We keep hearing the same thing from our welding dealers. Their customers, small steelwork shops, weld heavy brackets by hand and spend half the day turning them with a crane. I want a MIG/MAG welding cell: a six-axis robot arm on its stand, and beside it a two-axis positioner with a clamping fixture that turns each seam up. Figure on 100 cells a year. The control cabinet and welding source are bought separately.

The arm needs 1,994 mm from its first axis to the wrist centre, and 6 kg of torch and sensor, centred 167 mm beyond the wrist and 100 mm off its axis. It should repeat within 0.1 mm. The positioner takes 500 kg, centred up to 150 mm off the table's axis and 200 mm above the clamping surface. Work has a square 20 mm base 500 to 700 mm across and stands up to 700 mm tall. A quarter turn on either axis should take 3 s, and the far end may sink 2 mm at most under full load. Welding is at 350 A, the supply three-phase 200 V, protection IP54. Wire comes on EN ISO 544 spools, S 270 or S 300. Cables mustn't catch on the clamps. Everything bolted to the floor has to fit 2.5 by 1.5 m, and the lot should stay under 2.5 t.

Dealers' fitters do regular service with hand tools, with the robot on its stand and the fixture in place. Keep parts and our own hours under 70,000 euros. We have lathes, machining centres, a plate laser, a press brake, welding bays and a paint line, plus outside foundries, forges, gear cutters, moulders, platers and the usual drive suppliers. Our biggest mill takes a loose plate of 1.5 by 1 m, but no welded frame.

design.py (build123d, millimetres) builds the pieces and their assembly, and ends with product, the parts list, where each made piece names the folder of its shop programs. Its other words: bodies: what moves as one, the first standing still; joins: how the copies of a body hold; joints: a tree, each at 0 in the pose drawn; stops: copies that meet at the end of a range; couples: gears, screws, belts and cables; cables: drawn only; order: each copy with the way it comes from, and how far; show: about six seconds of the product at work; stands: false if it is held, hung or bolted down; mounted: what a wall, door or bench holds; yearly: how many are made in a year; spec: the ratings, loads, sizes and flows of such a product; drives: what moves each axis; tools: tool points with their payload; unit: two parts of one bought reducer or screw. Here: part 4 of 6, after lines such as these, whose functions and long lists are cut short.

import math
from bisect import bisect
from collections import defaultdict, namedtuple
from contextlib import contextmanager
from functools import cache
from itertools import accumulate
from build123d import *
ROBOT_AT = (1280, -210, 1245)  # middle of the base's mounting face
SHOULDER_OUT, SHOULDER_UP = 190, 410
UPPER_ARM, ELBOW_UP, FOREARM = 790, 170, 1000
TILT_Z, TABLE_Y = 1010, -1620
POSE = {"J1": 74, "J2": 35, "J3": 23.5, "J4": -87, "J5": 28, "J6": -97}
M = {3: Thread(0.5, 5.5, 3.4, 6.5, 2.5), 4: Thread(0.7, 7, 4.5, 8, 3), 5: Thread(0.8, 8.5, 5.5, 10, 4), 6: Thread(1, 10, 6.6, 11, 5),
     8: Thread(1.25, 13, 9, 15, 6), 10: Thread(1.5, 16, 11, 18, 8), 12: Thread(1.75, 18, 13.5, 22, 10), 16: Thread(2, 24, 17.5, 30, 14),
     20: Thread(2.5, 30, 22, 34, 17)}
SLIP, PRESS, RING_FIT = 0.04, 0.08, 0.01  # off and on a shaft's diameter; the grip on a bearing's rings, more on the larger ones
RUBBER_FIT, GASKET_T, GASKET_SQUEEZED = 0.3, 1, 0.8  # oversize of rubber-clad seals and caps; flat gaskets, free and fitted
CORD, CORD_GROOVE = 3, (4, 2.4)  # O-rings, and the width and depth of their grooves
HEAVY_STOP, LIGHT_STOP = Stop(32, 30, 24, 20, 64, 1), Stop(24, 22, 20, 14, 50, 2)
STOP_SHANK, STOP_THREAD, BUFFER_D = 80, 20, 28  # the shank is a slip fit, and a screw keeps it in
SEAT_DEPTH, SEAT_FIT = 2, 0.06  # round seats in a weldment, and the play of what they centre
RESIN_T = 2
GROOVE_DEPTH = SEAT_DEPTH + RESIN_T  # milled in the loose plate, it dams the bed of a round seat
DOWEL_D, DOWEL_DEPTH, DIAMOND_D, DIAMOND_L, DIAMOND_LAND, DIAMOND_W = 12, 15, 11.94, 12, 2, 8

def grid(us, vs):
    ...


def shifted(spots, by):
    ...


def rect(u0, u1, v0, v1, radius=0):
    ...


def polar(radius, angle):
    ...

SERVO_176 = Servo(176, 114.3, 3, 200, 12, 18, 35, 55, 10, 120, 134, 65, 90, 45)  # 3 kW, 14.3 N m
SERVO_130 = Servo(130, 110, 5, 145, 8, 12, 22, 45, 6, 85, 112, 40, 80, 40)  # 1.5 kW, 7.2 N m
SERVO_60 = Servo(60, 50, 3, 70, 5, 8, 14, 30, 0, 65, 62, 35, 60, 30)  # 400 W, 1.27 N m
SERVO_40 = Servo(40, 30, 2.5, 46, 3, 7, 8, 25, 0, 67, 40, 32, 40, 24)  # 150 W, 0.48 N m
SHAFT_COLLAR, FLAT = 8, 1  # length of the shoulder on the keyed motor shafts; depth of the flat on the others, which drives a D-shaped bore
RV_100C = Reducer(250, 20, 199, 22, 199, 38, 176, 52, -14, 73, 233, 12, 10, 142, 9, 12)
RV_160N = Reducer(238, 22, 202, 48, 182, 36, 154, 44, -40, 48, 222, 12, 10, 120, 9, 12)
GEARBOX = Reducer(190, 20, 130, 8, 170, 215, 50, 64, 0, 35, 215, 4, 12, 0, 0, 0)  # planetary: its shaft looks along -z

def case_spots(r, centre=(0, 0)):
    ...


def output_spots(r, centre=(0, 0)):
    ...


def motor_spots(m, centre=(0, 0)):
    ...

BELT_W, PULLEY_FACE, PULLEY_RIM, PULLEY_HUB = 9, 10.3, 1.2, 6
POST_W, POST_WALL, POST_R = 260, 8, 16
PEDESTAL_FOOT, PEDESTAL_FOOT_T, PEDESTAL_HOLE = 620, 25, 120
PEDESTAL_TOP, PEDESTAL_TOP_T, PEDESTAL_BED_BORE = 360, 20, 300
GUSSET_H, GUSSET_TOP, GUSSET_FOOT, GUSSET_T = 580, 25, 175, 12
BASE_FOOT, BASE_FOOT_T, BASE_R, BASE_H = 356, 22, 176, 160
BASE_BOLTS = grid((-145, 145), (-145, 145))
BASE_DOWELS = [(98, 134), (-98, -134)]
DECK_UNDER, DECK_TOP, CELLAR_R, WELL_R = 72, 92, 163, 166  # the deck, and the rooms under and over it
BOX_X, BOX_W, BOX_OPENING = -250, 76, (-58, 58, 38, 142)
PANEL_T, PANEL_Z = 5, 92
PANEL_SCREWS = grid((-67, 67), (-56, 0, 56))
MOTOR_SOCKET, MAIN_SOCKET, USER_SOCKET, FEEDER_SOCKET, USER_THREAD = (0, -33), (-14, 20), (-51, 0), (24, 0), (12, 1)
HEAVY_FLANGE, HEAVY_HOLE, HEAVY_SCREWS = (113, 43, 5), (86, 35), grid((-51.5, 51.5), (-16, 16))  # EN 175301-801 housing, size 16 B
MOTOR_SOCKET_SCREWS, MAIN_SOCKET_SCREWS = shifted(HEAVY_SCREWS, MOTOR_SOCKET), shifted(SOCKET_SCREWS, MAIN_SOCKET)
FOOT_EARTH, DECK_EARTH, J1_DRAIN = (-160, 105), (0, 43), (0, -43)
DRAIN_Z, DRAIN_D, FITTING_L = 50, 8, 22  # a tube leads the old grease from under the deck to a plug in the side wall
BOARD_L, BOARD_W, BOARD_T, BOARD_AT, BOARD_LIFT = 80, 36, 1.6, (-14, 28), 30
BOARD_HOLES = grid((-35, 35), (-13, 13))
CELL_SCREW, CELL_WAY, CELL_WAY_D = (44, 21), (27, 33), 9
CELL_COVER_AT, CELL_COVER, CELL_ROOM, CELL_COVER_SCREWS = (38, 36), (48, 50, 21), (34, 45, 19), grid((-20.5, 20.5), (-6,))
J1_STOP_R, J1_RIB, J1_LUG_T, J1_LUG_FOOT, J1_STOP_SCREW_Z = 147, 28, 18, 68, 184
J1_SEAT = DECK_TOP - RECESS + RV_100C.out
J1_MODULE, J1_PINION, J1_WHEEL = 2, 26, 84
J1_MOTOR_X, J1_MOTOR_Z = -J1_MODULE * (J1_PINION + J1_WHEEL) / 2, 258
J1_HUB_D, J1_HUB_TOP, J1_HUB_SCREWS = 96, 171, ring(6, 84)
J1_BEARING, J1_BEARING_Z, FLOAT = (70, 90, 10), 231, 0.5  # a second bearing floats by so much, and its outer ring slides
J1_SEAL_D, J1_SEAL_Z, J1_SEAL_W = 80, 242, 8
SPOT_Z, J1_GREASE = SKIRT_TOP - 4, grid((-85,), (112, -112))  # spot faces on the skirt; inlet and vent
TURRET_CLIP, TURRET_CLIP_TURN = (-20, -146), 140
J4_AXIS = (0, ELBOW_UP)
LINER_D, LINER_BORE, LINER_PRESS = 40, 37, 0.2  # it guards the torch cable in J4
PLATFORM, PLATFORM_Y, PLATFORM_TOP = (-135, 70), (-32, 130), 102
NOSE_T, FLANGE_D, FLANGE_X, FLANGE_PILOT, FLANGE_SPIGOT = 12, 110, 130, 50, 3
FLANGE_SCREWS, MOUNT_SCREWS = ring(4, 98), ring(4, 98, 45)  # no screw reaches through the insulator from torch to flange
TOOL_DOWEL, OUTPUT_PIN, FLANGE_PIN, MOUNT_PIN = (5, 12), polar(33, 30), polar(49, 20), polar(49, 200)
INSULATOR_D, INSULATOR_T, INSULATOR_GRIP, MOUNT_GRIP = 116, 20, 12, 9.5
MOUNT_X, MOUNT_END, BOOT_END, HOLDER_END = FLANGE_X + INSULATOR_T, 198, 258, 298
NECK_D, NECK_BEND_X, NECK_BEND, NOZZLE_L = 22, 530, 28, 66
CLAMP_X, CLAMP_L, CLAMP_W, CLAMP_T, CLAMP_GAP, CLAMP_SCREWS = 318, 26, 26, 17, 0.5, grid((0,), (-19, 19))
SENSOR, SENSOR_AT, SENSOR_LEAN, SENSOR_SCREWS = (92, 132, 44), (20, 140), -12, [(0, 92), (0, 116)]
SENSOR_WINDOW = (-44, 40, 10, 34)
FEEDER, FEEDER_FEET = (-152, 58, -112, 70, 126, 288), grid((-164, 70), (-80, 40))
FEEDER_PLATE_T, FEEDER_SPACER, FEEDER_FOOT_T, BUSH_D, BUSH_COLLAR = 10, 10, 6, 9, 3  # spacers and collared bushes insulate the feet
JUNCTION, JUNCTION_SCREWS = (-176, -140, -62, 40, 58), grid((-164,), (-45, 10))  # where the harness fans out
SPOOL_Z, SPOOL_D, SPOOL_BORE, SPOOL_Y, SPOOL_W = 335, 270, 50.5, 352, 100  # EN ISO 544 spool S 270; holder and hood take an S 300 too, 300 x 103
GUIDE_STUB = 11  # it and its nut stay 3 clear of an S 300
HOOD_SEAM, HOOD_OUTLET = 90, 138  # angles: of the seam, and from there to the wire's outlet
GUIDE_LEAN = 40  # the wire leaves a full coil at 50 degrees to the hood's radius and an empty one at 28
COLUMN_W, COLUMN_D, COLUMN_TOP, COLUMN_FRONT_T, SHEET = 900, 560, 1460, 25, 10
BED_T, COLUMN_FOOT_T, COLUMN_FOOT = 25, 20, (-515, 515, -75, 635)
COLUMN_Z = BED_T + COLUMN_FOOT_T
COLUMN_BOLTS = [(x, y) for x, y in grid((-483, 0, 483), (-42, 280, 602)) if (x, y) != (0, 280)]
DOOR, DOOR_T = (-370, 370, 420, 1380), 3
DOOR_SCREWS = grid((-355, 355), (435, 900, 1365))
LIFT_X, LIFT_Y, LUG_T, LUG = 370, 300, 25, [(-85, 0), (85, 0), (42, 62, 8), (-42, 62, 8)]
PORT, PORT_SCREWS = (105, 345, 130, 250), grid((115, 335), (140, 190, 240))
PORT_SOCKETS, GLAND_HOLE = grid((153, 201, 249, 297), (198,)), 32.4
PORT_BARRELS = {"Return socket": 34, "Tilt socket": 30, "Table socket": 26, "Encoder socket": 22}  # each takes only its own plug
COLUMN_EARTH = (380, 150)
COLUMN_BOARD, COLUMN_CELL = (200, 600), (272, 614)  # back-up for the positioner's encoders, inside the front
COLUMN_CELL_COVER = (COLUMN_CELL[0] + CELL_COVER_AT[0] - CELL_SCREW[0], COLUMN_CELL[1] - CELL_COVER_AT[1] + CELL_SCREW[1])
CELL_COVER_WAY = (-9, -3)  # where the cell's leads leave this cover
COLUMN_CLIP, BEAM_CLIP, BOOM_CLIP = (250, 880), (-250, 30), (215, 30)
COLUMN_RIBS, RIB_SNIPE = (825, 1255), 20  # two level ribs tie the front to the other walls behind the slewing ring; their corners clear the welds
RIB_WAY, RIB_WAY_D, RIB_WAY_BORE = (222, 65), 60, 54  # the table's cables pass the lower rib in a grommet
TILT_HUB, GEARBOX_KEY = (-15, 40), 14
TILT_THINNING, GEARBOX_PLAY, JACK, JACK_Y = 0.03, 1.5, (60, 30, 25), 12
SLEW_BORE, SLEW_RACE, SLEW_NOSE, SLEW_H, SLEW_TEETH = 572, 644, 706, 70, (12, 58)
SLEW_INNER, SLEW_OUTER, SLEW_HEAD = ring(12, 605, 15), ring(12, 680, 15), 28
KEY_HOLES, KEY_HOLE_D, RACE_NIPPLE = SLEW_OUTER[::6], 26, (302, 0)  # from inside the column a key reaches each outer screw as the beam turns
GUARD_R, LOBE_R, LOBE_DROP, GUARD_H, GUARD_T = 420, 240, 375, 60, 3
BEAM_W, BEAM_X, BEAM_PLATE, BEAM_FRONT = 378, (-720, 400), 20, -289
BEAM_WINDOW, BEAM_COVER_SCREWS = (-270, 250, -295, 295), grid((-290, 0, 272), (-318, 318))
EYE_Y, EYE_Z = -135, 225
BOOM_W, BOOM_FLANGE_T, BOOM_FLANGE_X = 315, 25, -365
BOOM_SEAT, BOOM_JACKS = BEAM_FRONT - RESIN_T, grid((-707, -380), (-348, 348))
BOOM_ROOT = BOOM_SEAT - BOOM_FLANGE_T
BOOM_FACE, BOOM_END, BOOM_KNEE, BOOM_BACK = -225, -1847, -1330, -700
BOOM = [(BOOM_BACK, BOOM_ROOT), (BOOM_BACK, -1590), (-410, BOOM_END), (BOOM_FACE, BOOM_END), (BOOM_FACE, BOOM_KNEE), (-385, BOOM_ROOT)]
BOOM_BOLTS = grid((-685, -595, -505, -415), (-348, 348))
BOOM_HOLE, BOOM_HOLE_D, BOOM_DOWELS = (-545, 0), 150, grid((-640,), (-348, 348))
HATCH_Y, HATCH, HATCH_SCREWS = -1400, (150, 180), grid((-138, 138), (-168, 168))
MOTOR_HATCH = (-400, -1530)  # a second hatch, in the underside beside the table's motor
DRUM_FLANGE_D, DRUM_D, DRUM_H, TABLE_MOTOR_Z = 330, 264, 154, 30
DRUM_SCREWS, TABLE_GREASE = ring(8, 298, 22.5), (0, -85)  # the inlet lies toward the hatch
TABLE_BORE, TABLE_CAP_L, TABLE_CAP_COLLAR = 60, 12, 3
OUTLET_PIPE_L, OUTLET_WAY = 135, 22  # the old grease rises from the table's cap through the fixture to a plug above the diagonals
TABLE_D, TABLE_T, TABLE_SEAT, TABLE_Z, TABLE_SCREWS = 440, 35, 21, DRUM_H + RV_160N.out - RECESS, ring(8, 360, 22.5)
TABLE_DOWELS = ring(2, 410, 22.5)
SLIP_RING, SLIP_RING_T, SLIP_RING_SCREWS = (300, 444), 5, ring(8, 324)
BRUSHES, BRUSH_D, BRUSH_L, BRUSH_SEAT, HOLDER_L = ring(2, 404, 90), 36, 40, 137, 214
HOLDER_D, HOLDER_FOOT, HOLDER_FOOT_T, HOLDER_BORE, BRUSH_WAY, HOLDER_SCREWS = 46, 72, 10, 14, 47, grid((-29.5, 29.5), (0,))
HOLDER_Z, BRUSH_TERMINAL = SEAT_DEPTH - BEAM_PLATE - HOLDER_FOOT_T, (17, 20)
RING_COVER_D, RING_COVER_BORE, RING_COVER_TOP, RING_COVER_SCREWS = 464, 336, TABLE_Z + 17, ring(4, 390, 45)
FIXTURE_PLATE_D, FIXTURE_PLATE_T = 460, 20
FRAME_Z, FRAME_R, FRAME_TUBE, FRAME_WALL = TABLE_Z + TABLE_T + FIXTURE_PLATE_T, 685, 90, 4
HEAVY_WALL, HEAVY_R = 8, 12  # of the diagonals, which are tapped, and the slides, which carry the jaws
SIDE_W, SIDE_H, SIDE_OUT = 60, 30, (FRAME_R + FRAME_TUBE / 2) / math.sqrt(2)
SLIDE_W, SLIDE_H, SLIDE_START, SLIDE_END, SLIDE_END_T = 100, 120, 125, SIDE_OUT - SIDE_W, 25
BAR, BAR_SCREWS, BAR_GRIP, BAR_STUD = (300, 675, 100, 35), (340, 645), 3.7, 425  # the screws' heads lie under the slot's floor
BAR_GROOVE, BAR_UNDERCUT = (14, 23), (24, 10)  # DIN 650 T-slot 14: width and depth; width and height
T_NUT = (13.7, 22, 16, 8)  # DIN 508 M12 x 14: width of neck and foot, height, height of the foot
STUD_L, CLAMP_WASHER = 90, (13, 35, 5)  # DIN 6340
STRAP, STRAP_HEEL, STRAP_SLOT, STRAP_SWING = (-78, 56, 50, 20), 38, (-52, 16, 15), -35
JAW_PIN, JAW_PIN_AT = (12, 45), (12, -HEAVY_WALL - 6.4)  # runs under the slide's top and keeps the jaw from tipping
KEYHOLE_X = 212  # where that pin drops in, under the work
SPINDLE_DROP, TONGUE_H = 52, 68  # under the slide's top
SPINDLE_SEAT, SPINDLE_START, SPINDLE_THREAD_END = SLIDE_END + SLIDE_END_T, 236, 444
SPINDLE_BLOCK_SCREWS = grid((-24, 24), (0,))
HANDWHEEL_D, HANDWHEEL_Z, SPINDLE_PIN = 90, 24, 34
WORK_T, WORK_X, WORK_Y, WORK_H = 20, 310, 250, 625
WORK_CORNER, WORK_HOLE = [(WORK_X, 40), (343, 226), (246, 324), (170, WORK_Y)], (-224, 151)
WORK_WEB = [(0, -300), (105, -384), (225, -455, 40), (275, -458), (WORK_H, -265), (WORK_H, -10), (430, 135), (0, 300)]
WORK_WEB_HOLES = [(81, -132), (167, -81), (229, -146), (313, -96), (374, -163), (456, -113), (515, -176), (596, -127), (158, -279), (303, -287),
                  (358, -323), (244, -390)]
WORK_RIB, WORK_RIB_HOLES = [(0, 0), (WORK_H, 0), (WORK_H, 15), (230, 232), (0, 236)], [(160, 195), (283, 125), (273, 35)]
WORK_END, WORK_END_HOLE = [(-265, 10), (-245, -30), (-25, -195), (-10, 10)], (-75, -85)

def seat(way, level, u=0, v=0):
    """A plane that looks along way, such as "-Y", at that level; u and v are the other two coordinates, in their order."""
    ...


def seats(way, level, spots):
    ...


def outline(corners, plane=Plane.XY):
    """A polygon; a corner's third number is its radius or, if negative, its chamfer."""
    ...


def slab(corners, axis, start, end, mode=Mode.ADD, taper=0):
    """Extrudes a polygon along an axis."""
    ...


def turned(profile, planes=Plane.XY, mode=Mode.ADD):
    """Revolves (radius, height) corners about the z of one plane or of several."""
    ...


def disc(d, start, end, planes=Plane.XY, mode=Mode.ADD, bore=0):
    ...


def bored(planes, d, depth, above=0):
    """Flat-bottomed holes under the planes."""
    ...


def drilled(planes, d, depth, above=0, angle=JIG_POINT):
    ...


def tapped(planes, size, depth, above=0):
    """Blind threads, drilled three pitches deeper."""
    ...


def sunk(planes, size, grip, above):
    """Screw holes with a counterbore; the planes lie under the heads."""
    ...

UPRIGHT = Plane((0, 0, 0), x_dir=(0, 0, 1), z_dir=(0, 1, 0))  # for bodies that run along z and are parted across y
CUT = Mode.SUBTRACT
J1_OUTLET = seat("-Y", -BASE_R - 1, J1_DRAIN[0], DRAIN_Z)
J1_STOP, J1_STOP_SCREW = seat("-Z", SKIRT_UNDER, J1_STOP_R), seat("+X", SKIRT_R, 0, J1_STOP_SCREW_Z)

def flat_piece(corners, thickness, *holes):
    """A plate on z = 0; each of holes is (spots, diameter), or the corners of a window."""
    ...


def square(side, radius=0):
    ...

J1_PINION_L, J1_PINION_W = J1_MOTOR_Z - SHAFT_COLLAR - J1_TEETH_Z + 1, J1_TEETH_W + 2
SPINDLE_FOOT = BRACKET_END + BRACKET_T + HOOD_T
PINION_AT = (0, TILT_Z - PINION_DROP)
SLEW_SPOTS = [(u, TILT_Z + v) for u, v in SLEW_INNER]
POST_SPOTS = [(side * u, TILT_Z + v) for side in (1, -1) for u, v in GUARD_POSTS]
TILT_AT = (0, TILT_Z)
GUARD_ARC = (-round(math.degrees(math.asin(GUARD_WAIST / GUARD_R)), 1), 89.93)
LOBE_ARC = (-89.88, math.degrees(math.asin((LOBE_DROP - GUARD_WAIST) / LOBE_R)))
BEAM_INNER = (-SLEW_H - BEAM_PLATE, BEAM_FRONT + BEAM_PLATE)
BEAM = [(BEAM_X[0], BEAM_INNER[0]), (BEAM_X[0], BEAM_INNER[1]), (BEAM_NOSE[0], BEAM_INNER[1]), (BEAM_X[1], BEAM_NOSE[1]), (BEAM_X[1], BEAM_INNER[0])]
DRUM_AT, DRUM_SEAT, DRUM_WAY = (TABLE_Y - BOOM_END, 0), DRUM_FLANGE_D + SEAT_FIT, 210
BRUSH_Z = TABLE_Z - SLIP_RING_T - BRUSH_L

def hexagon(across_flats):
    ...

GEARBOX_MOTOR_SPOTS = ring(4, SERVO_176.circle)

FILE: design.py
def make_port_socket(barrel=30):
    with BuildPart() as socket:
        turned([(0, -12), (16, -12, -1), (16, 0), (0, 0)])
        slab(hexagon(38), "Z", 0, 6)
        turned([(0, 6), (barrel / 2, 6), (barrel / 2, 26, -1), (barrel / 2 - 2, 26), (barrel / 2 - 2, 10), (0, 10)])
        slab(rect(-1.5, 1.5, barrel / 2 - 3, barrel / 2 - 1), "Z", 10, 24)  # the key that clocks its plug
    return socket.part


GUIDE_WAY, GUIDE_L = Plane((0, 0, -8), x_dir=(1, 0, 0), z_dir=(0, *polar(1, 90 + GUIDE_LEAN))), 72


def make_wire_guide():
    """Its bore leans toward the coil's tangent and begins with a ceramic funnel."""
    with BuildPart() as guide:
        turned([(0, -GUIDE_STUB), (16, -GUIDE_STUB, -1), (16, 0), (21, 0), (21, 30, -3), (0, 30)])
        turned([(0, 22), (10, 22), (10, 50), (8, GUIDE_L), (0, GUIDE_L)], GUIDE_WAY)
        turned([(0, -18), (8, -18), (6.5, -8), (4.5, 0), (4, 8), (4, GUIDE_L), (0, GUIDE_L)], GUIDE_WAY, CUT)
    return guide.part


def make_junction_box():
    with BuildPart() as box:
        slab(rect(*JUNCTION[:4], 5), "Z", JUNCTION[4], PLATFORM_TOP)
        tapped(seats("+Z", PLATFORM_TOP, JUNCTION_SCREWS), 4, 8)
    return box.part


def make_tube_plug():
    with BuildPart() as plug:
        slab(square(FRAME_TUBE, HEAVY_R), "Z", 0, 5)
        slab(square(FRAME_TUBE - 2 * HEAVY_WALL, HEAVY_R - HEAVY_WALL), "Z", 0, -16)
        slab(square(FRAME_TUBE - 2 * HEAVY_WALL - 6, 2), "Z", 0, -16, CUT)
    return plug.part


def make_gland_nut():
    with BuildPart() as nut:
        slab(hexagon(40), "Z", 0, 6)
        disc(32, 0, 6, mode=CUT)
    return nut.part


EYES = {16: (27, 35, 63, 30.5), 10: (17, 25, 45, 22.5)}  # DIN 580: shank, collar and eye's bore, outside, height of the middle


def make_eye_bolt(size=16):
    shank, bore, outside, high = EYES[size]
    with BuildPart() as eye:
        turned([(0, -shank), (size / 2, -shank, -1), (size / 2, 0), (bore / 2, 0), (bore / 2, 0.3 * size), (0.6 * size, 0.75 * size), (0, 0.75 * size)])
        with Locations(seat("+Y", 0, 0, high)):
            Torus((outside + bore) / 4, (outside - bore) / 4)
    return eye.part


def make_handwheel():
    rim = HANDWHEEL_D / 2
    with BuildPart() as wheel:
        turned([(rim - 12, 14, 5), (rim, 14, 5), (rim, 26, 5), (rim - 12, 26, 5)])
        turned([(0, 0), (13, 0, -1), (13, 24, -2), (0, 24)])
        for angle in (90, 210, 330):
            disc(6, 5, rim - 6, Plane((0, 0, 18.5), z_dir=(*polar(1, angle), 0)))
        turned([(0, 20), (3, 20), (3, 30), (6, 34), (8, 80, 5), (0, 80)], seat("+Z", 0, *polar(rim - 6, 150)))
        disc(12, 0, 24, mode=CUT)
        bored(seat("+X", 14, 0, SPINDLE_PIN - HANDWHEEL_Z), 4, 28)
    return wheel.part


def make_torch_mount():
    """The collision mount; the torch's pieces run along z from J5."""
    with BuildPart() as mount:
        turned([(18, MOUNT_X + 4), (FLANGE_PILOT / 2, MOUNT_X + 4), (FLANGE_PILOT / 2, MOUNT_X), (56, MOUNT_X, -1), (56, MOUNT_X + 9), (55, MOUNT_X + 10),
                (55, MOUNT_END, 6), (41, MOUNT_END), (41, MOUNT_END + 16, 3), (0, MOUNT_END + 16), (0, MOUNT_X + 30), (18, MOUNT_X + 30)])
        sunk(seats("+Z", MOUNT_X + MOUNT_GRIP, MOUNT_SCREWS), 5, MOUNT_GRIP, 60)
        drilled(seat("-Z", MOUNT_X, *MOUNT_PIN), TOOL_DOWEL[0] + 0.02, TOOL_DOWEL[1] / 2 + 1)
    return mount.part


def make_torch_boot():
    with BuildPart() as boot:
        turned([(0, MOUNT_END + 16), (38, MOUNT_END + 16), (37, BOOT_END - 22), (29, BOOT_END, 4), (0, BOOT_END)])
    return boot.part


NOZZLE = Plane((0, 0, NECK_BEND_X), x_dir=(1, 0, 0), z_dir=(0, *polar(1, 90 - NECK_BEND)))


def make_torch_neck():
    with BuildPart() as neck:
        turned([(0, BOOT_END), (25, BOOT_END), (24, HOLDER_END - 18), (17, HOLDER_END, 3), (NECK_D / 2, HOLDER_END), (NECK_D / 2, NECK_BEND_X), (0, NECK_BEND_X)])
        with Locations(NOZZLE):
            Sphere(NECK_D / 2 + 0.5)
        disc(NECK_D - 2, 0, 24, NOZZLE)
    return neck.part


def make_nozzle():
    with BuildPart() as nozzle:
        turned([(NECK_D / 2 - 1, 12), (12.5, 12, -1), (12.5, NOZZLE_L - 20), (9, NOZZLE_L), (7.5, NOZZLE_L), (NECK_D / 2 - 1, NOZZLE_L - 22)], NOZZLE)
        for z in (18, 26):  # grip grooves
            disc(30, z, z + 2, NOZZLE, CUT, 23.4)
    return nozzle.part


def make_contact_tip():
    with BuildPart() as tip:
        turned([(0, 24), (6, 24), (6, 38), (4, 40), (4, NOZZLE_L - 4), (2, NOZZLE_L + 2), (0.6, NOZZLE_L + 2), (0.6, NOZZLE_L + 12), (0, NOZZLE_L + 12)], NOZZLE)
    return tip.part


SENSOR_PLANE = Plane(Location((*SENSOR_AT, 0), (0, 0, SENSOR_LEAN)))


def make_seam_sensor():
    """x along the torch from the clamp, y outward; it lies on z = 0."""
    long, wide, thick = SENSOR
    with BuildPart() as sensor:
        extrude(outline(rect(-long / 2, long / 2, -wide / 2, wide / 2, -5), SENSOR_PLANE), amount=thick)
        extrude(outline(rect(-long / 2 - 3, -long / 2, 8 - wide / 2, wide / 2 - 8), SENSOR_PLANE.offset(4)), amount=thick - 8)  # the plate that carries its sockets
        for v, d, high in ((-22, 13, 22), (2, 13, 22), (40, 8, 14)):
            disc(d, 0, high, Plane(SENSOR_PLANE.location * seat("-X", -long / 2, v, thick / 2).location))
        disc(5.5, 3, 5, [Plane(SENSOR_PLANE.location * at.location) for at in seats("-X", -long / 2, grid((14 - wide / 2, wide / 2 - 14), (9, thick - 9)))])  # its screws
        with BuildPart(mode=CUT):  # the seam of its side cover
            extrude(outline(square(2 * wide), SENSOR_PLANE.offset(thick - 3.5)), amount=0.6)
            extrude(outline(rect(0.5 - long / 2, long / 2 - 0.5, 0.5 - wide / 2, wide / 2 - 0.5, -5), SENSOR_PLANE), amount=thick, mode=CUT)
        for v, d in ((-30, 12), (24, 20)):  # laser and camera
            bored(Plane(SENSOR_PLANE.location * seat("+X", long / 2, v, thick / 2).location), d, 4)
        tapped(seats("-Z", 0, SENSOR_SCREWS), 5, 11)
    return sensor.part


def sensor_window():
    return outline(rect(*SENSOR_WINDOW, 4), Plane(SENSOR_PLANE.location * seat("+X", SENSOR[0] / 2).location))


def make_sensor_shield():
    long, wide, thick = SENSOR
    with BuildPart() as shield:
        extrude(outline([(long / 2, 8 - wide / 2), (long / 2, wide / 2 - 6), (long / 2 + 4, wide / 2 - 6), (long / 2 + 4, 9 - wide / 2), (long / 2 + 20, 2 - wide / 2),
                         (long / 2 + 19, -wide / 2)], SENSOR_PLANE), amount=thick)
        extrude(sensor_window(), amount=4, mode=CUT)
    return shield.part


def make_sensor_glass():
    with BuildPart() as glass:
        extrude(sensor_window(), amount=2)
    return glass.part


FEEDER_SHOULDER = (262, 16)  # where the door's slope leaves its side and meets the top


def feeder_section(inset):
    _, _, y0, y1, z0, z1 = FEEDER
    return [(y0 + inset, z0 + inset), (y1 - inset, z0 + inset), (y1 - inset, FEEDER_SHOULDER[0] - 0.6 * inset), (FEEDER_SHOULDER[1] - 0.3 * inset, z1 - inset), (y0 + inset, z1 - inset)]


def door_cut():
    x0, x1, _, y1, z0, z1 = FEEDER
    return [(-6, z1 + 5), (-6, z1 - 34), (y1 - 30, FEEDER_SHOULDER[0] - 42), (y1 - 14, z0 + 6), (y1 + 5, z0 + 6), (y1 + 5, z1 + 5)], "X", x0 - 1, x1 + 1


FEEDER_WINDOW, FEEDER_KNOB = (-120, -2, 160, 230), (-66, 148)


def make_feeder_case():
    x0, x1, _, y1, z0, _ = FEEDER
    foot, socket = PLATFORM_TOP + FEEDER_PLATE_T + FEEDER_SPACER, (LINER_D - LINER_PRESS) / 2
    with BuildPart() as case:
        slab(feeder_section(0), "X", x0, x1)
        slab(feeder_section(2), "X", x0 + 2, x1 - 2, CUT)
        slab(*door_cut(), CUT)
        slab(rect(FEEDER_KNOB[0] - 8, FEEDER_KNOB[0] + 8, z0 + 1, FEEDER_KNOB[1] + 8), "Y", y1 - 12, y1 - 2)  # the lug for the door's knob
        bored(seat("+Y", y1 - 2, *FEEDER_KNOB), 6, 10)
        slab(rect(x0 + 2, x1 - 2, 135, 225), "Y", -20, -8)  # the drive plate, its rolls and its motor
        disc(40, -8, 14, seats("+Y", 0, grid((-78, -22), (ELBOW_UP - 20.6, ELBOW_UP + 20.6))))
        disc(78, -100, -20, seat("+Y", 0, -50, 180))
        turned([(0, -2), (24, -2), (24, 30), (socket, 30, -1), (socket, 10), (18, 10), (18, 30, -2), (0, 30)], seat("+X", x1, *J4_AXIS))  # the torch's socket in its collar
        turned([(0, -2), (11, -2), (11, 30), (7, 46), (0, 46)], seat("-X", x0, *J4_AXIS))  # the wire's inlet, in line with rolls and socket
        for x, y in FEEDER_FEET:
            slab(rect(min(x - 10, x1 - 4), max(x + 10, x0 + 4), y - 12, y + 12, 3), "Z", foot, foot + FEEDER_FOOT_T)
        bored(seats("+Z", foot + FEEDER_FOOT_T, FEEDER_FEET), BUSH_D, FEEDER_FOOT_T)
        disc(9, -17, 17, seats("+X", x0 + 45, [(-11, FEEDER[5] + 3)]) + seats("+X", x1 - 45, [(-11, FEEDER[5] + 3)]))  # hinges
        for x in (x0 + 45, x1 - 45):  # their leaves and rivets
            slab(rect(x - 17, x + 17, -32, -11, 2), "Z", FEEDER[5], FEEDER[5] + 2)
            disc(5, 2, 3.5, seats("+Z", FEEDER[5], grid((x - 9, x + 9), (-25,))))
    return case.part


def make_feeder_door():
    x0, x1, _, y1, _, _ = FEEDER
    with BuildPart() as door:
        slab(feeder_section(0), "X", x0, x1)
        slab(feeder_section(2), "X", x0 + 2, x1 - 2, CUT)
        slab(*door_cut(), Mode.INTERSECT)
        slab(rect(*FEEDER_WINDOW, 6), "Y", y1 - 3, y1 + 1, CUT)
        bored(seat("+Y", y1, *FEEDER_KNOB), M[6].clear, 2)
    return door.part


def make_feeder_window():
    with BuildPart() as window:
        slab(rect(*FEEDER_WINDOW, 6), "Y", FEEDER[3] - 2, FEEDER[3])
    return window.part


def make_feeder_knob():
    with BuildPart() as knob:
        turned([(0, -12), (3, -12, -0.6), (3, 0), (7, 0), (7, 6), (11, 8), (11, 20, 3), (0, 20)])
    return knob.part


def make_spool():
    with BuildPart() as spool:
        bore, rim = SPOOL_BORE / 2, SPOOL_D / 2
        turned([(bore, 0), (rim, 0, -1), (rim, 5, -1), (70, 5), (70, SPOOL_W - 5), (rim, SPOOL_W - 5, -1), (rim, SPOOL_W, -1), (72, SPOOL_W), (66, SPOOL_W - 12),
                (34, SPOOL_W - 12), (34, SPOOL_W), (bore, SPOOL_W)])
    return spool.part


def make_wire_coil():
    with BuildPart() as coil:
        disc(SPOOL_D - 36, 5, SPOOL_W - 5, bore=140)
    return coil.part


def make_workpiece():
    quarter = lambda sx, sy: [(sx * x, sy * y) for x, y in WORK_CORNER][::sx * sy]
    half, bead, top = WORK_T / 2, 11, WORK_T + WORK_H
    web = Pos(0, -half, WORK_T) * UPRIGHT.location
    rib = Plane((0, half, WORK_T), x_dir=(0, 0, 1), z_dir=(-1, 0, 0)).location
    with BuildPart() as work:
        add(flat_piece(quarter(1, 1) + quarter(-1, 1) + quarter(-1, -1) + quarter(1, -1), WORK_T, ([WORK_HOLE], 66)))
        add(web * flat_piece(WORK_WEB, WORK_T, (WORK_WEB_HOLES[:-1], 24), (WORK_WEB_HOLES[-1:], 30)))
        add(rib * flat_piece(WORK_RIB, WORK_T, (WORK_RIB_HOLES, 36)))
        add(Pos(0, 0, top) * flat_piece(WORK_END, WORK_T, ([WORK_END_HOLE], 24)))
        # The fillet welds that are done
        slab([(-half - bead, WORK_T), (half + bead, WORK_T), (0, WORK_T + half + bead)], "X", WORK_WEB[0][1] + 5, WORK_WEB[-1][1] - 5)
        slab([(-WORK_T - bead, WORK_T), (bead, WORK_T), (-half, WORK_T + half + bead)], "Y", half, WORK_RIB[-1][1])
        slab([(-WORK_T, half), (-WORK_T - bead, half), (-WORK_T, half + bead)], "Z", WORK_T, top - 30)
    return work.part


# ================================================================ Assembly: where each copy sits, on which body, and in which order it goes in
BASE = Pos(*ROBOT_AT) * Rot(0, 0, 180)
TURRET = BASE * Rot(0, 0, POSE["J1"])
ARM = TURRET * Pos(SHOULDER_OUT, 0, SHOULDER_UP) * Rot(0, POSE["J2"], 0)
ELBOW = ARM * Pos(0, 0, UPPER_ARM) * Rot(0, POSE["J3"], 0)
FORK = ELBOW * Pos(FOREARM, 0, ELBOW_UP) * Rot(POSE["J4"], 0, 0)
WRIST = FORK * Rot(0, POSE["J5"], 0)
TOOL = WRIST * Rot(POSE["J6"], 0, 0)
WORLD, SWING = Location(), Pos(0, 0, TILT_Z)
TABLE = SWING * seat("+X", BOOM_FACE - SEAT_DEPTH, TABLE_Y).location

PLACES, BODIES, JOINS, HINGES, ORDER = defaultdict(list), defaultdict(list), [], [], [[]]
UP, DOWN = (0, 0, 1), (0, 0, -1)
MOTORS = {"J1": SERVO_130, "J2": SERVO_176, "J3": SERVO_130, "J4": SERVO_60, "J5": SERVO_40, "J6": SERVO_40, "Tilt": SERVO_176, "Table": SERVO_130}


def on(frame, way, level, u=0, v=0, turn=0):
    return frame * seat(way, level, u, v).location * Rot(0, 0, turn)


def each(frame, way, level, spots):
    return [on(frame, way, level, *spot) for spot in spots]


def point(frame, *at):
    return [round(c, 4) for c in (frame * Pos(*at)).position]


def heading(frame, *way):
    return [round(c, 6) for c in ((frame * Pos(*way)).position - frame.position).normalized()]


def place(body, name, at):
    PLACES[name].append(at)
    BODIES[body].append(f"{name}-{len(PLACES[name])}")
    return BODIES[body][-1]


def step(copies, frame, way=UP, travel=60):
    ORDER[-1].append({"put": copies, "from": heading(frame, *way), "travel": travel})
    return copies


def put(body, name, at, way=UP, travel=60):
    """One copy, which comes from that way of its own frame."""
    return step([place(body, name, at)], at, way, travel)[0]


def put_all(body, name, places, way=UP, travel=60):
    return step([place(body, name, at) for at in places], places[0], way, travel)


def screws(body, size, length, places, kind="Screw", travel=0):
    """Cap screws are class 12.9. All that sit in a rotor, pulley or moving link are set with medium thread lock."""
    return put_all(body, f"{kind} M{size}x{length}", places, travel=travel or length + 2)


@contextmanager
def aside(name, frame, way=UP, travel=150):
    """What is built on the bench first, and then put in as one."""
    ORDER.append([])
    yield
    steps = ORDER.pop()
    ORDER[-1].append({"group": name, "steps": steps})
    step(["@" + name], frame, way, travel)


def detour(frame, *moves):
    """The last step takes these straight moves, from its place outward."""
    path = [[round(b - a, 3) for a, b in zip(point(frame, 0, 0, 0), point(frame, *move))] for move in moves]
    ORDER[-1][-1] = {"put": ORDER[-1][-1]["put"], "path": path}


def join(kind, copy, *others):
    JOINS.extend([copy, other, kind] for other in others)


def spins(body, carrier, frame, **words):
    """A shaft, rotor or wheel that turns about the z of its frame."""
    HINGES.append({"name": body, "type": "hinge", "on": carrier, "moves": body, "at": point(frame, 0, 0, 0), "axis": heading(frame, *UP), **words})


def in_groove(frame, level):
    return frame * Pos(0, 0, level - CORD_GROOVE[1] + CORD / 2)


def grease_ports(body, inlet, *outlets):
    """The outlet's plug comes out while grease goes in. J1's vent stays shut meanwhile, so that the grease passes through the reducer."""
    put(body, "Grease nipple", inlet, travel=10)
    for outlet in outlets:
        screws(body, 6, 8, [outlet])


def stop_pin(body, stop, at):
    name = "Stop" if stop is HEAVY_STOP else "Elbow stop"
    join("press", put(body, f"{name} pin", at, travel=STOP_SHANK + 5), put(body, f"{name} buffer", at * Pos(0, 0, stop.neck), travel=stop.buffer + 6))


def pour(body, name, at, host):
    ORDER[-1].append({"put": [copy := place(body, name, at)], "in_place": "poured"})
    join("glue", host, copy)


def dowels(body, host, frame, way, level, spots, name="Dowel 12x30"):
    """A round dowel and a diamond pin, in the face at that level."""
    first, second = each(frame, way, level, spots)
    line = (second.inverse() * first).position
    join("press", host, put(body, name, first * Pos(0, 0, -DOWEL_DEPTH)), put(body, "Diamond pin", second * Rot(0, 0, math.degrees(math.atan2(line.Y, line.X)))))


def clips(body, places):
    put_all(body, "Harness clip", places)
    screws(body, 6, 8, [at * Pos(0, 0, 2) for at in places])

def back_up(board, cell):
    """The encoders' battery and its board; both places lie on the wall that carries them."""
    put_all("frame", "Standoff", each(board, "+Z", 0, BOARD_HOLES), travel=10)
    put("frame", "Battery board", board * Pos(0, 0, BOARD_LIFT))
    screws("frame", 3, 6, each(board, "+Z", BOARD_LIFT + BOARD_T, BOARD_HOLES))
    put("frame", "Battery", cell)
    screws("frame", 4, 6, [cell * Pos(0, 0, 2)])


def washered(body, size, length, places, thick):
    put_all(body, f"Washer M{size}", places, travel=8)
    screws(body, size, length, [at * Pos(0, 0, thick) for at in places])


def servo(axis, body, at, plugs=0, shaft=0, way=DOWN, travel=80):
    """A motor on its flange; plugs and shaft are turned by these angles."""
    case, rotor = at * Rot(0, 0, plugs), at * Rot(0, 0, shaft)
    spins(f"{axis} rotor", body, at)
    parts = [place(body, f"{axis} motor {part}", case) for part in ("stator", "brake", "encoder")] + [place(f"{axis} rotor", f"{axis} motor rotor", rotor)]
    if MOTORS[axis].key:
        parts.append(place(body, f"{axis} motor O-ring", in_groove(at, 0)))
    step(parts, at, way, travel)
    return rotor


def motor_screws(body, m, at, length):
    screws(body, m.screw, length, each(at, "-Z", -m.plate, motor_spots(m)))


def input_screw(axis, m, at):
    """Holds a reducer's input gear on its motor's shaft."""
    screws(f"{axis} rotor", 6, 30, [at * Pos(0, 0, m.shaft_l + 16)], travel=150)


def reducer(axis, r, case, output, drive, way=UP, travel=160):
    """case, output and drive: the body and the place of each part."""
    parts = [place(body, f"{axis} reducer {part}", at) for part, (body, at) in (("case", case), ("output", output), ("input", drive))]
    if r.pilot_d > 150:
        parts.append(place(case[0], f"{axis} reducer O-ring", case[1] * Pos(0, 0, -10)))
        parts.append(place(output[0], f"{axis} reducer face ring", in_groove(output[1], r.out)))
    step(parts, case[1], way, travel)


def case_screws(body, r, at, length):
    screws(body, r.screw, length, each(at, "+Z", r.flange, case_spots(r)))


def bearing(name, inner, outer, at, way=UP):
    """inner and outer: the bodies that carry its rings."""
    return step([place(inner, f"{name} inner ring", at), place(outer, f"{name} outer ring", at)], at, way, 80)


def set_screw(body, at, bore, z):
    screws(body, 3, 4, [on(at, "+X", bore / 2 - FLAT + 4, 0, z)], "Set screw")


def pulley(body, name, at, bore, way):
    copy = put(body, name, at, way, 40)
    set_screw(body, at, bore, PULLEY_HUB / 2)
    return copy


def lay_belt(body, name, at):
    ORDER[-1].append({"put": [place(body, name, at)], "in_place": "wound"})


def wall(frame, shape, k):
    """Where the plate on side k of a box's outline stands."""
    along = (Vector(*shape[k + 1]) - Vector(*shape[k])).normalized()
    return frame * Plane(shape[k], x_dir=along, z_dir=(-along.Y, along.X, 0)).location


TEETH_MIDDLE = PULLEY_HUB + PULLEY_RIM + PULLEY_FACE / 2
PANEL = BASE * Plane((BOX_X - GASKET_SQUEEZED, 0, PANEL_Z), x_dir=(0, -1, 0), z_dir=(-1, 0, 0)).location
TURRET_CLIP_SEAT = on(TURRET, "+Z", SPOT_Z, *TURRET_CLIP, TURRET_CLIP_TURN)
HOOD = on(TURRET, "+Y", SPINDLE_FOOT, 0, SPOOL_Z, HOOD_SEAM)
TORCH = on(TOOL, "+X", 0)
SENSOR_SEAT = TORCH * Plane((SENSOR[2] / 2, 0, CLAMP_X), x_dir=(0, 0, 1), z_dir=(-1, 0, 0)).location
WORK = TABLE * Rot(0, 0, 45) * Pos(0, 0, FRAME_Z + FRAME_TUBE + BAR[3])
SLIDES = [(45, WORK_X), (135, WORK_Y), (225, WORK_X), (315, WORK_Y)]  # direction, and where the jaw grips


JACK_TIP = PINION_AT[1] - GEARBOX.flange_d / 2
JACK_SEAT = Pos(0, COLUMN_FRONT_T, JACK_TIP - 12 - JACK[2])


def build_column():
    put("frame", "Bed plate", WORLD)
    with aside("column", WORLD):  # MAG fillet welds throughout
        foot = put("frame", "Column foot", Pos(0, 0, BED_T))
        front = put("frame", "Column front", on(WORLD, "-Y", COLUMN_FRONT_T))
        jack = put("frame", "Jack block", JACK_SEAT, (0, 1, 0))
        left = put("frame", "Column left", on(WORLD, "+X", -COLUMN_W / 2), DOWN)
        ribs = put_all("frame", "Column rib", [Pos(0, 0, z) for z in COLUMN_RIBS], (0, 1, 0))
        right = put("frame", "Column right", on(WORLD, "+X", COLUMN_W / 2 - SHEET))
        back = put("frame", "Column back", on(WORLD, "-Y", COLUMN_D), DOWN)
        top = put("frame", "Column top", Pos(0, 0, COLUMN_TOP - SHEET))
        lugs = put_all("frame", "Lifting lug", [on(WORLD, "+X", x - LUG_T / 2, LIFT_Y, COLUMN_TOP) for x in (-LIFT_X, LIFT_X)], (0, 1, 0))
    join("weld", foot, front, left, right, back)
    join("weld", top, front, left, right, back, *lugs)
    for flank in (left, right):
        join("weld", flank, front, back)
    for rib in ribs:
        join("weld", rib, front, left, right, back)
    join("weld", front, jack)
    pour("frame", "Column bed", on(SWING, "-Y", GROOVE_DEPTH), front)
    screws("frame", 20, 40, each(WORLD, "+Z", COLUMN_Z, COLUMN_BOLTS))

    axis, box = on(SWING, "-Y", 0), on(WORLD, "+Y", COLUMN_FRONT_T, *PINION_AT)
    inside = lambda u, v: on(WORLD, "+Y", COLUMN_FRONT_T, u, v)
    join("press", front, put("frame", "Tilt bush", on(SWING, "+Y", -2)))
    join("press", ribs[0], put("frame", "Rib grommet", Pos(*RIB_WAY, COLUMN_RIBS[0] - 2), travel=20))
    with aside("swing beam", axis):
        with aside("beam weldment", axis):
            back = put("beam", "Beam back", on(SWING, "-Y", -SLEW_H))
            sides = [put("beam", "Beam side", SWING * Pos(0, 0, z), way) for z, way in ((-BEAM_W, DOWN), (BEAM_W - SHEET, UP))]
            heel, slope, end = [put("beam", name, wall(SWING, BEAM, k), DOWN) for name, k in (("Beam heel", 0), ("Beam chamfer", 2), ("Beam end", 3))]
            front = put("beam", "Beam front", on(SWING, "-Y", BEAM_INNER[1]))
        for side in sides:
            join("weld", side, back, heel, slope, end, front)
        join("weld", heel, back, front)
        join("weld", end, back)
        pour("beam", "Beam bed", on(SWING, "+Y", -SLEW_H - GROOVE_DEPTH), back)
        join("press", back, put("beam", "Tilt bush", on(SWING, "+Y", BEAM_INNER[0] - 5)))
        with aside("slewing ring", axis, DOWN, 60):
            step([place("frame", "Slewing ring inner", axis), place("beam", "Slewing ring outer", axis)], axis, DOWN)
            join("press", "Slewing ring outer-1", put("beam", "Guard seal", axis * Pos(0, 0, GUARD_H + GUARD_T), travel=40))
        screws("beam", 12, 65, each(axis, "-Z", SLEW_HEAD, SLEW_OUTER))
    screws("frame", 12, 45, each(WORLD, "+Y", COLUMN_FRONT_T, SLEW_SPOTS))
    grease_ports("frame", inside(*shifted([RACE_NIPPLE], TILT_AT)[0]))  # the teeth are greased by brush, with half of the guard off
    clips("frame", [inside(*COLUMN_CLIP)])
    back_up(inside(*COLUMN_BOARD), inside(*COLUMN_CELL))
    put("frame", "Battery gasket", inside(*COLUMN_CELL_COVER))
    cover = inside(*COLUMN_CELL_COVER) * Pos(0, 0, GASKET_SQUEEZED)
    with aside("column cell cover", cover, travel=60):
        join("press", put("frame", "Column cell cover", cover), put("frame", "Battery grommet", cover * Pos(*CELL_COVER_WAY, CELL_ROOM[2] - 2.5)))
    screws("frame", 3, 25, each(cover, "+Z", CELL_COVER[2], CELL_COVER_SCREWS))
    key_holes = each(WORLD, "+Y", COLUMN_FRONT_T, shifted(KEY_HOLES, TILT_AT))
    join("press", "Column front-1", *put_all("frame", "Key plug", [at * Pos(0, 0, -10) for at in key_holes], travel=20))

    with aside("tilt drive", box, travel=600):
        flange, pinion = on(box, "-Z", GEARBOX.nose), on(WORLD, "-Y", 0, *PINION_AT, 90)
        step([place("frame", "Tilt gearbox case", box), place("tilt pinion", "Tilt gearbox output", box * Rot(0, 0, -90)), place("Tilt rotor", "Tilt gearbox input", flange)], box)
        spins("tilt pinion", "frame", pinion)
        put("tilt pinion", "Tilt pinion", pinion, travel=80)
        put("tilt pinion", "End washer M12", pinion * Pos(0, 0, TILT_HUB[1]))
        screws("tilt pinion", 12, 30, [pinion * Pos(0, 0, TILT_HUB[1] + 4)])
    screws("frame", 12, 45, [on(WORLD, "-Z", JACK_TIP - 45, 0, COLUMN_FRONT_T + JACK_Y)])
    detour(WORLD, (0, 0, -50), (0, 400, 0), (0, 0, 300), (0, 300, 0))  # through the door, and under the gearbox
    screws("frame", 12, 40, each(box, "+Z", GEARBOX.flange, case_spots(GEARBOX)), travel=COLUMN_D)
    servo("Tilt", "frame", flange, -45, travel=COLUMN_D)
    screws("frame", 12, 40, each(flange, "-Z", -SERVO_176.plate, GEARBOX_MOTOR_SPOTS), travel=COLUMN_D)

    # The guard's halves are set in soft butyl sealant, against the column and each other
    put_all("frame", "Guard post", each(WORLD, "-Y", 0, POST_SPOTS), travel=12)
    for k, flip in enumerate((Location(), Pos(0, 0, GUARD_H) * Rot(0, 180, 0))):
        with aside(f"guard {k + 1}", axis * flip, (1, 0, 0), 800):
            face = put("frame", "Guard face", axis * flip * Pos(0, 0, -GUARD_T if k else GUARD_H))
            rim = put("frame", "Guard rim", axis * flip * Rot(0, 0, GUARD_ARC[0]), UP if k else DOWN)
            lobe = put("frame", "Guard lobe", axis * flip * Pos(0, -LOBE_DROP, 0) * Rot(0, 0, LOBE_ARC[0]), UP if k else DOWN)
        join("weld", face, rim, lobe)
    screws("frame", 6, 12, each(WORLD, "-Y", -GUARD_H - GUARD_T, POST_SPOTS), "Button screw")

    port = on(WORLD, "+X", COLUMN_W / 2)
    with aside("cable port", port):
        put("frame", "Port plate", port)
        for name, at in zip(PORT_BARRELS, each(port, "+Z", DOOR_T, PORT_SOCKETS)):
            put("frame", name, at)
        put_all("frame", "Gland nut", each(port, "-Z", 0, PORT_SOCKETS))
    screws("frame", 6, 12, each(port, "+Z", DOOR_T, PORT_SCREWS), "Button screw")
    put("frame", "Earth stud", port * Pos(*COLUMN_EARTH))
    put("frame", "Column door", on(WORLD, "-Y", COLUMN_D + DOOR_T), DOWN)
    screws("frame", 6, 12, each(WORLD, "+Y", COLUMN_D + DOOR_T, DOOR_SCREWS), "Button screw")


def build_boom():
    clips("beam", [on(SWING, "-Y", BEAM_INNER[0], *BEAM_CLIP, 90)])
    pour("beam", "Boom bed", on(SWING, "-Y", BEAM_FRONT), "Beam front-1")
    join("press", "Beam front-1", put("beam", "Boom bush", on(SWING, "-Y", BEAM_INNER[1] + 4, *BOOM_HOLE)))
    dowels("beam", "Beam front-1", SWING, "-Y", BEAM_FRONT, BOOM_DOWELS)
    put("beam", "Beam cover", on(SWING, "-Y", BEAM_FRONT))
    screws("beam", 6, 12, each(SWING, "-Y", BEAM_FRONT - DOOR_T, BEAM_COVER_SCREWS), "Button screw")
    put_all("beam", "Eye bolt M16", [on(SWING, "+X", BEAM_X[1], EYE_Y, z) for z in (-EYE_Z, EYE_Z)])
    put("beam", "Eye bolt M10", on(SWING, "+X", BEAM_X[1], EYE_Y))
    with aside("boom", SWING, (0, -1, 0)):
        sides = [put("beam", "Boom underside", SWING * Pos(0, 0, -BOOM_W), DOWN), put("beam", "Boom side", SWING * Pos(0, 0, BOOM_W - SHEET))]
        walls = [put("beam", f"Boom {name}", wall(SWING, BOOM, k), DOWN) for k, name in enumerate(("back", "slope", "end", "face", "front"))]
        flange = put("beam", "Boom flange", on(SWING, "-Y", BOOM_SEAT), DOWN)
    for side in sides:
        join("weld", side, flange, *walls)
    join("weld", flange, walls[0], walls[4])
    screws("beam", 16, 45, each(SWING, "-Y", BOOM_ROOT, BOOM_BOLTS))
    clips("beam", [on(wall(SWING, BOOM, 3), "+Z", BEAM_PLATE, *shifted([BOOM_CLIP], DRUM_AT)[0], 90)])

    pour("beam", "Drum bed", TABLE * Pos(0, 0, -RESIN_T), walls[3])
    rv, flange, table = TABLE * Pos(0, 0, DRUM_H), TABLE * Pos(0, 0, TABLE_MOTOR_Z), TABLE * Pos(0, 0, TABLE_Z)
    with aside("table drive", TABLE):
        put("beam", "Table drum", TABLE)
        reducer("Table", RV_160N, ("beam", rv), ("table", rv), ("Table rotor", flange))
        case_screws("beam", RV_160N, rv, 40)
        servo("Table", "beam", flange, travel=130)
        motor_screws("beam", SERVO_130, flange, 25)
        input_screw("Table", SERVO_130, flange)
        grease_ports("beam", on(TABLE, "-Z", TABLE_MOTOR_Z, *TABLE_GREASE))
    screws("beam", 12, 40, each(TABLE, "+Z", 20, DRUM_SCREWS))
    with aside("ring cover", TABLE, travel=220):  # bedded in sealant
        foot = put("beam", "Ring cover foot", TABLE * Pos(0, 0, SEAT_DEPTH))
        band = put("beam", "Ring cover band", TABLE * Pos(0, 0, SEAT_DEPTH + DOOR_T))
    join("weld", foot, band)
    screws("beam", 6, 12, each(TABLE, "+Z", SEAT_DEPTH + DOOR_T, RING_COVER_SCREWS), "Button screw")
    with aside("table", TABLE):
        dowels("table", put("table", "Table", table), table, "+Z", TABLE_T, TABLE_DOWELS)
        join("press", put("table", "Table cap", table * Pos(0, 0, TABLE_SEAT)), "Table-1")
        put("table", "Slip ring", table * Pos(0, 0, -SLIP_RING_T), DOWN)
        screws("table", 6, 16, each(table, "-Z", -SLIP_RING_T, SLIP_RING_SCREWS))
    screws("table", 12, 35, each(table, "+Z", TABLE_SEAT, output_spots(RV_160N)))
    join("press", band, put("beam", "Ring cover seal", TABLE * Pos(0, 0, RING_COVER_TOP - J1_SEAL_W)))
    for k, (spot, turn, aside_by) in enumerate(zip(BRUSHES, (0, 180), (180, 60)), 1):
        holder = on(TABLE, "+Z", HOLDER_Z, *spot, turn)
        with aside(f"earth brush {k}", holder):
            put("beam", "Brush holder", holder)
            put("beam", "Brush spring", holder * Pos(0, 0, BRUSH_SEAT), travel=90)
            put("beam", "Earth brush", holder * Pos(0, 0, BRUSH_Z - HOLDER_Z), travel=70)
        way_out = (0, 0, -255), (aside_by, 0, 0), (0, -spot[1] - BOOM_W - 150, 0)  # past the motor, and through the hatch in the underside
        detour(TABLE, *way_out)
        put_all("beam", "Washer M6", each(holder, "-Z", 0, HOLDER_SCREWS))
        detour(TABLE, *way_out)
        screws("beam", 6, 25, each(holder, "-Z", -1.6, HOLDER_SCREWS))
        detour(TABLE, *way_out)
    for hatch in (on(SWING, "-X", BOOM_BACK, HATCH_Y), on(SWING, "-Z", -BOOM_W, *MOTOR_HATCH)):
        put("beam", "Boom hatch", hatch)
        screws("beam", 6, 12, each(hatch, "+Z", DOOR_T, HATCH_SCREWS), "Button screw")


def build_fixture():
    turn = lambda angle, z: TABLE * Rot(0, 0, angle) * Pos(0, 0, FRAME_Z + z)
    outs = [on(turn(angle, SLIDE_H - SPINDLE_DROP), "+X", SPINDLE_SEAT) for angle, _ in SLIDES]
    with aside("fixture frame", TABLE):
        plate = put("table", "Fixture plate", turn(0, -FIXTURE_PLATE_T))
        long = put("table", "Long diagonal", turn(0, FRAME_TUBE / 2))
        short = put_all("table", "Short diagonal", [turn(angle, FRAME_TUBE / 2) for angle in (90, 270)])
        sides = put_all("table", "Frame side", [turn(angle - 90, SIDE_H / 2) * Pos(0, SIDE_OUT - SIDE_W / 2, 0) for angle, _ in SLIDES], travel=100)
        slides = put_all("table", "Slide tube", [turn(angle, SLIDE_H / 2) for angle, _ in SLIDES], travel=100)
        ends = put_all("table", "Slide end", [out * Pos(0, 0, -SLIDE_END_T) for out in outs], (0, 1, 0), 100)
    join("weld", plate, long, *short, *slides)
    join("weld", long, *short)
    for k, side in enumerate(sides):
        join("weld", side, long, short[k // 2], slides[k])
        join("weld", slides[k], ends[k])
    screws("table", 12, 45, each(TABLE, "+Z", FRAME_Z, TABLE_SCREWS))
    outlet = TABLE * Pos(0, 0, TABLE_Z + TABLE_SEAT + TABLE_CAP_COLLAR)
    put("table", "Outlet pipe", outlet, travel=OUTLET_PIPE_L + 40)
    put("table", "Outlet plug", outlet * Pos(0, 0, OUTLET_PIPE_L + 1), travel=10)
    corners = [turn(angle, FRAME_TUBE) for angle in (0, 90, 180, 270)]
    for at, tube in zip(corners, (long, short[0], long, short[1])):
        join("press", put("table", "Tube plug", on(at, "+X", FRAME_R, 0, -FRAME_TUBE / 2)), tube)
    put_all("table", "Rest bar", corners)
    screws("table", 8, 12, [at * Pos(x, 0, BAR_GRIP) for at in corners for x in BAR_SCREWS])
    for at in corners:
        nut = at * Pos(BAR_STUD, 0, BAR[3] - BAR_GROOVE[1] + BAR_UNDERCUT[1])
        put("table", "T-nut", nut, (1, 0, 0), BAR[1] - BAR_STUD + 30)
        put("table", "Clamp stud", nut * Pos(0, 0, STUD_L - T_NUT[3] + 1))
    for k, ((angle, grip), out) in enumerate(zip(SLIDES, outs), 1):
        jaw = turn(angle, SLIDE_H) * Pos(grip, 0, 0)
        with aside(f"jaw {k}", jaw):
            join("press", put(f"jaw {k}", "Jaw", jaw), put(f"jaw {k}", "Jaw pin", on(jaw, "+Y", -JAW_PIN[1] / 2, *JAW_PIN_AT), travel=40))
        detour(jaw, (KEYHOLE_X - JAW_PIN_AT[0] - grip, 0, 0), (0, 0, TONGUE_H + 10))
        put(f"spindle {k}", "Spindle", out, travel=300)
        put("table", "Spindle block", out)
        screws("table", 5, 25, each(out, "+Z", 16, SPINDLE_BLOCK_SCREWS))
        put(f"spindle {k}", "Handwheel", out * Pos(0, 0, HANDWHEEL_Z))
        join("press", put(f"spindle {k}", "Handwheel pin", on(out, "+X", -13, 0, SPINDLE_PIN), travel=30), f"Spindle-{k}")
        spins(f"spindle {k}", "table", out)


def load_work():
    put("table", "Workpiece", WORK, travel=2 * STUD_L)
    straps = [at * Pos(BAR_STUD, 0, BAR[3] + WORK_T) * Rot(0, 0, STRAP_SWING) for at in PLACES["Rest bar"]]
    put_all("table", "Strap", straps)
    screws("table", 12, 55, [at * Pos(STRAP_HEEL, 0, 55 - WORK_T) for at in straps], "Set screw")  # the heels stand on the bars, set to the work's thickness
    put_all("table", "Clamp washer", [at * Pos(0, 0, STRAP[3]) for at in straps])
    put_all("table", "Clamp nut", [at * Pos(0, 0, STRAP[3] + CLAMP_WASHER[2]) for at in straps])


def build_base():
    floor = BASE * Pos(0, 0, -ROBOT_AT[2])
    corner = math.sqrt(2) * (POST_W / 2 - POST_R) + POST_R
    foot = put("frame", "Pedestal foot", floor)
    post = put("frame", "Pedestal post", floor * Pos(0, 0, PEDESTAL_FOOT_T) * Rot(0, -90, 0), (1, 0, 0))
    gussets = put_all("frame", "Gusset", [on(floor * Rot(0, 0, a), "-Y", GUSSET_T / 2, corner, PEDESTAL_FOOT_T) for a in (45, 135, 225, 315)], (0, 1, 0))
    top = put("frame", "Pedestal top", BASE * Pos(0, 0, -RESIN_T - PEDESTAL_TOP_T))
    join("weld", post, foot, top, *gussets)
    join("weld", foot, *gussets)
    pour("frame", "Pedestal bed", BASE * Pos(0, 0, -RESIN_T), top)
    dowels("frame", top, BASE, "+Z", -RESIN_T, BASE_DOWELS, "Base dowel")

    rv, half_pitch = on(TURRET, "-Z", J1_SEAT), 180 / J1_WHEEL
    with aside("base and turret", BASE):
        put("turret", "Turret", TURRET)
        join("press", put("turret", "J1 seal", TURRET * Pos(0, 0, J1_SEAL_Z), DOWN, 130), "Turret-1")
        with aside("J1 reducer", rv):
            wheel = on(TURRET, "+Z", J1_HUB_TOP, turn=half_pitch)
            reducer("J1", RV_100C, ("turret", rv), ("frame", on(BASE, "-Z", J1_SEAT)), ("J1 input", rv * Rot(0, 0, -half_pitch)))
            spins("J1 input", "turret", wheel)
            put("J1 input", "J1 wheel", wheel)
            screws("J1 input", 6, 30, each(wheel, "+Z", 22, J1_HUB_SCREWS))
            join("press", "J1 wheel-1", bearing("J1 bearing", "J1 input", "turret", TURRET * Pos(0, 0, J1_BEARING_Z))[0])
        case_screws("turret", RV_100C, rv, 35)
        stop_pin("turret", HEAVY_STOP, TURRET * J1_STOP.location)  # it slides out when the turret is lifted to examine the reducer after a runaway
        screws("turret", 8, 12, [on(TURRET, "+X", J1_STOP_R + (HEAVY_STOP.d - SLIP) / 2 + 12, 0, J1_STOP_SCREW_Z)], "Set screw")
        grease_ports("turret", *each(TURRET, "+Z", SPOT_Z, J1_GREASE))
        with aside("base", BASE, DOWN, 200):
            join("press", put("frame", "Base", BASE), put("frame", "J1 tube", BASE * Pos(0, 0, DECK_UNDER), travel=100))
        screws("frame", 12, 35, each(BASE, "-Z", DECK_UNDER, output_spots(RV_100C)))
        put("frame", "Drain elbow", on(BASE, "-Z", DECK_UNDER, *J1_DRAIN), travel=80)
        put("frame", "Drain union", on(BASE, "+Y", 0.5 - CELLAR_R, J1_DRAIN[0], DRAIN_Z))
        detour(BASE, (0, 10, 0), (0, 0, -DRAIN_Z - 20))
        put("frame", "Earth stud", on(BASE, "-Z", DECK_UNDER, *DECK_EARTH), travel=10)
    screws("frame", 16, 45, each(BASE, "+Z", BASE_FOOT_T, BASE_BOLTS))
    put("frame", "Earth stud", on(BASE, "+Z", BASE_FOOT_T + 2, *FOOT_EARTH), travel=10)
    put("frame", "Outlet plug", BASE * J1_OUTLET.location, travel=10)

    put("frame", "Panel gasket", PANEL * Pos(0, 0, -GASKET_SQUEEZED))
    with aside("connector panel", PANEL):
        join("press", put("frame", "Connector panel", PANEL), put("frame", "Battery grommet", on(PANEL, "+Z", -1, *CELL_WAY)))
        back_up(on(PANEL, "-Z", 0, *BOARD_AT), on(PANEL, "+Z", PANEL_T, *CELL_SCREW))
        for name, spot in (("Motor socket", MOTOR_SOCKET), ("Main socket", MAIN_SOCKET), ("User socket", USER_SOCKET), ("Feeder socket", FEEDER_SOCKET)):
            put("frame", name, on(PANEL, "+Z", PANEL_T, *spot))
        screws("frame", 4, 10, each(PANEL, "+Z", PANEL_T + HEAVY_FLANGE[2], MOTOR_SOCKET_SCREWS))
        screws("frame", 3, 8, each(PANEL, "+Z", PANEL_T + 3, MAIN_SOCKET_SCREWS))
    screws("frame", 5, 14, each(PANEL, "+Z", PANEL_T, PANEL_SCREWS))
    put("frame", "Battery gasket", on(PANEL, "+Z", PANEL_T, *CELL_COVER_AT))
    cover = on(PANEL, "+Z", PANEL_T + GASKET_SQUEEZED, *CELL_COVER_AT)
    put("frame", "Battery cover", cover)
    screws("frame", 3, 25, each(cover, "+Z", CELL_COVER[2], CELL_COVER_SCREWS))

    flange = on(TURRET, "-Z", J1_MOTOR_Z, J1_MOTOR_X)
    with aside("J1 motor", flange, DOWN):
        rotor = servo("J1", "turret", flange, -90)
        put("J1 rotor", "J1 pinion", rotor * Pos(0, 0, SHAFT_COLLAR))
        put("J1 rotor", "End washer M6", rotor * Pos(0, 0, SHAFT_COLLAR + J1_PINION_L))
        screws("J1 rotor", 6, 16, [rotor * Pos(0, 0, SHAFT_COLLAR + J1_PINION_L + 3)])
    motor_screws("turret", SERVO_130, flange, 25)
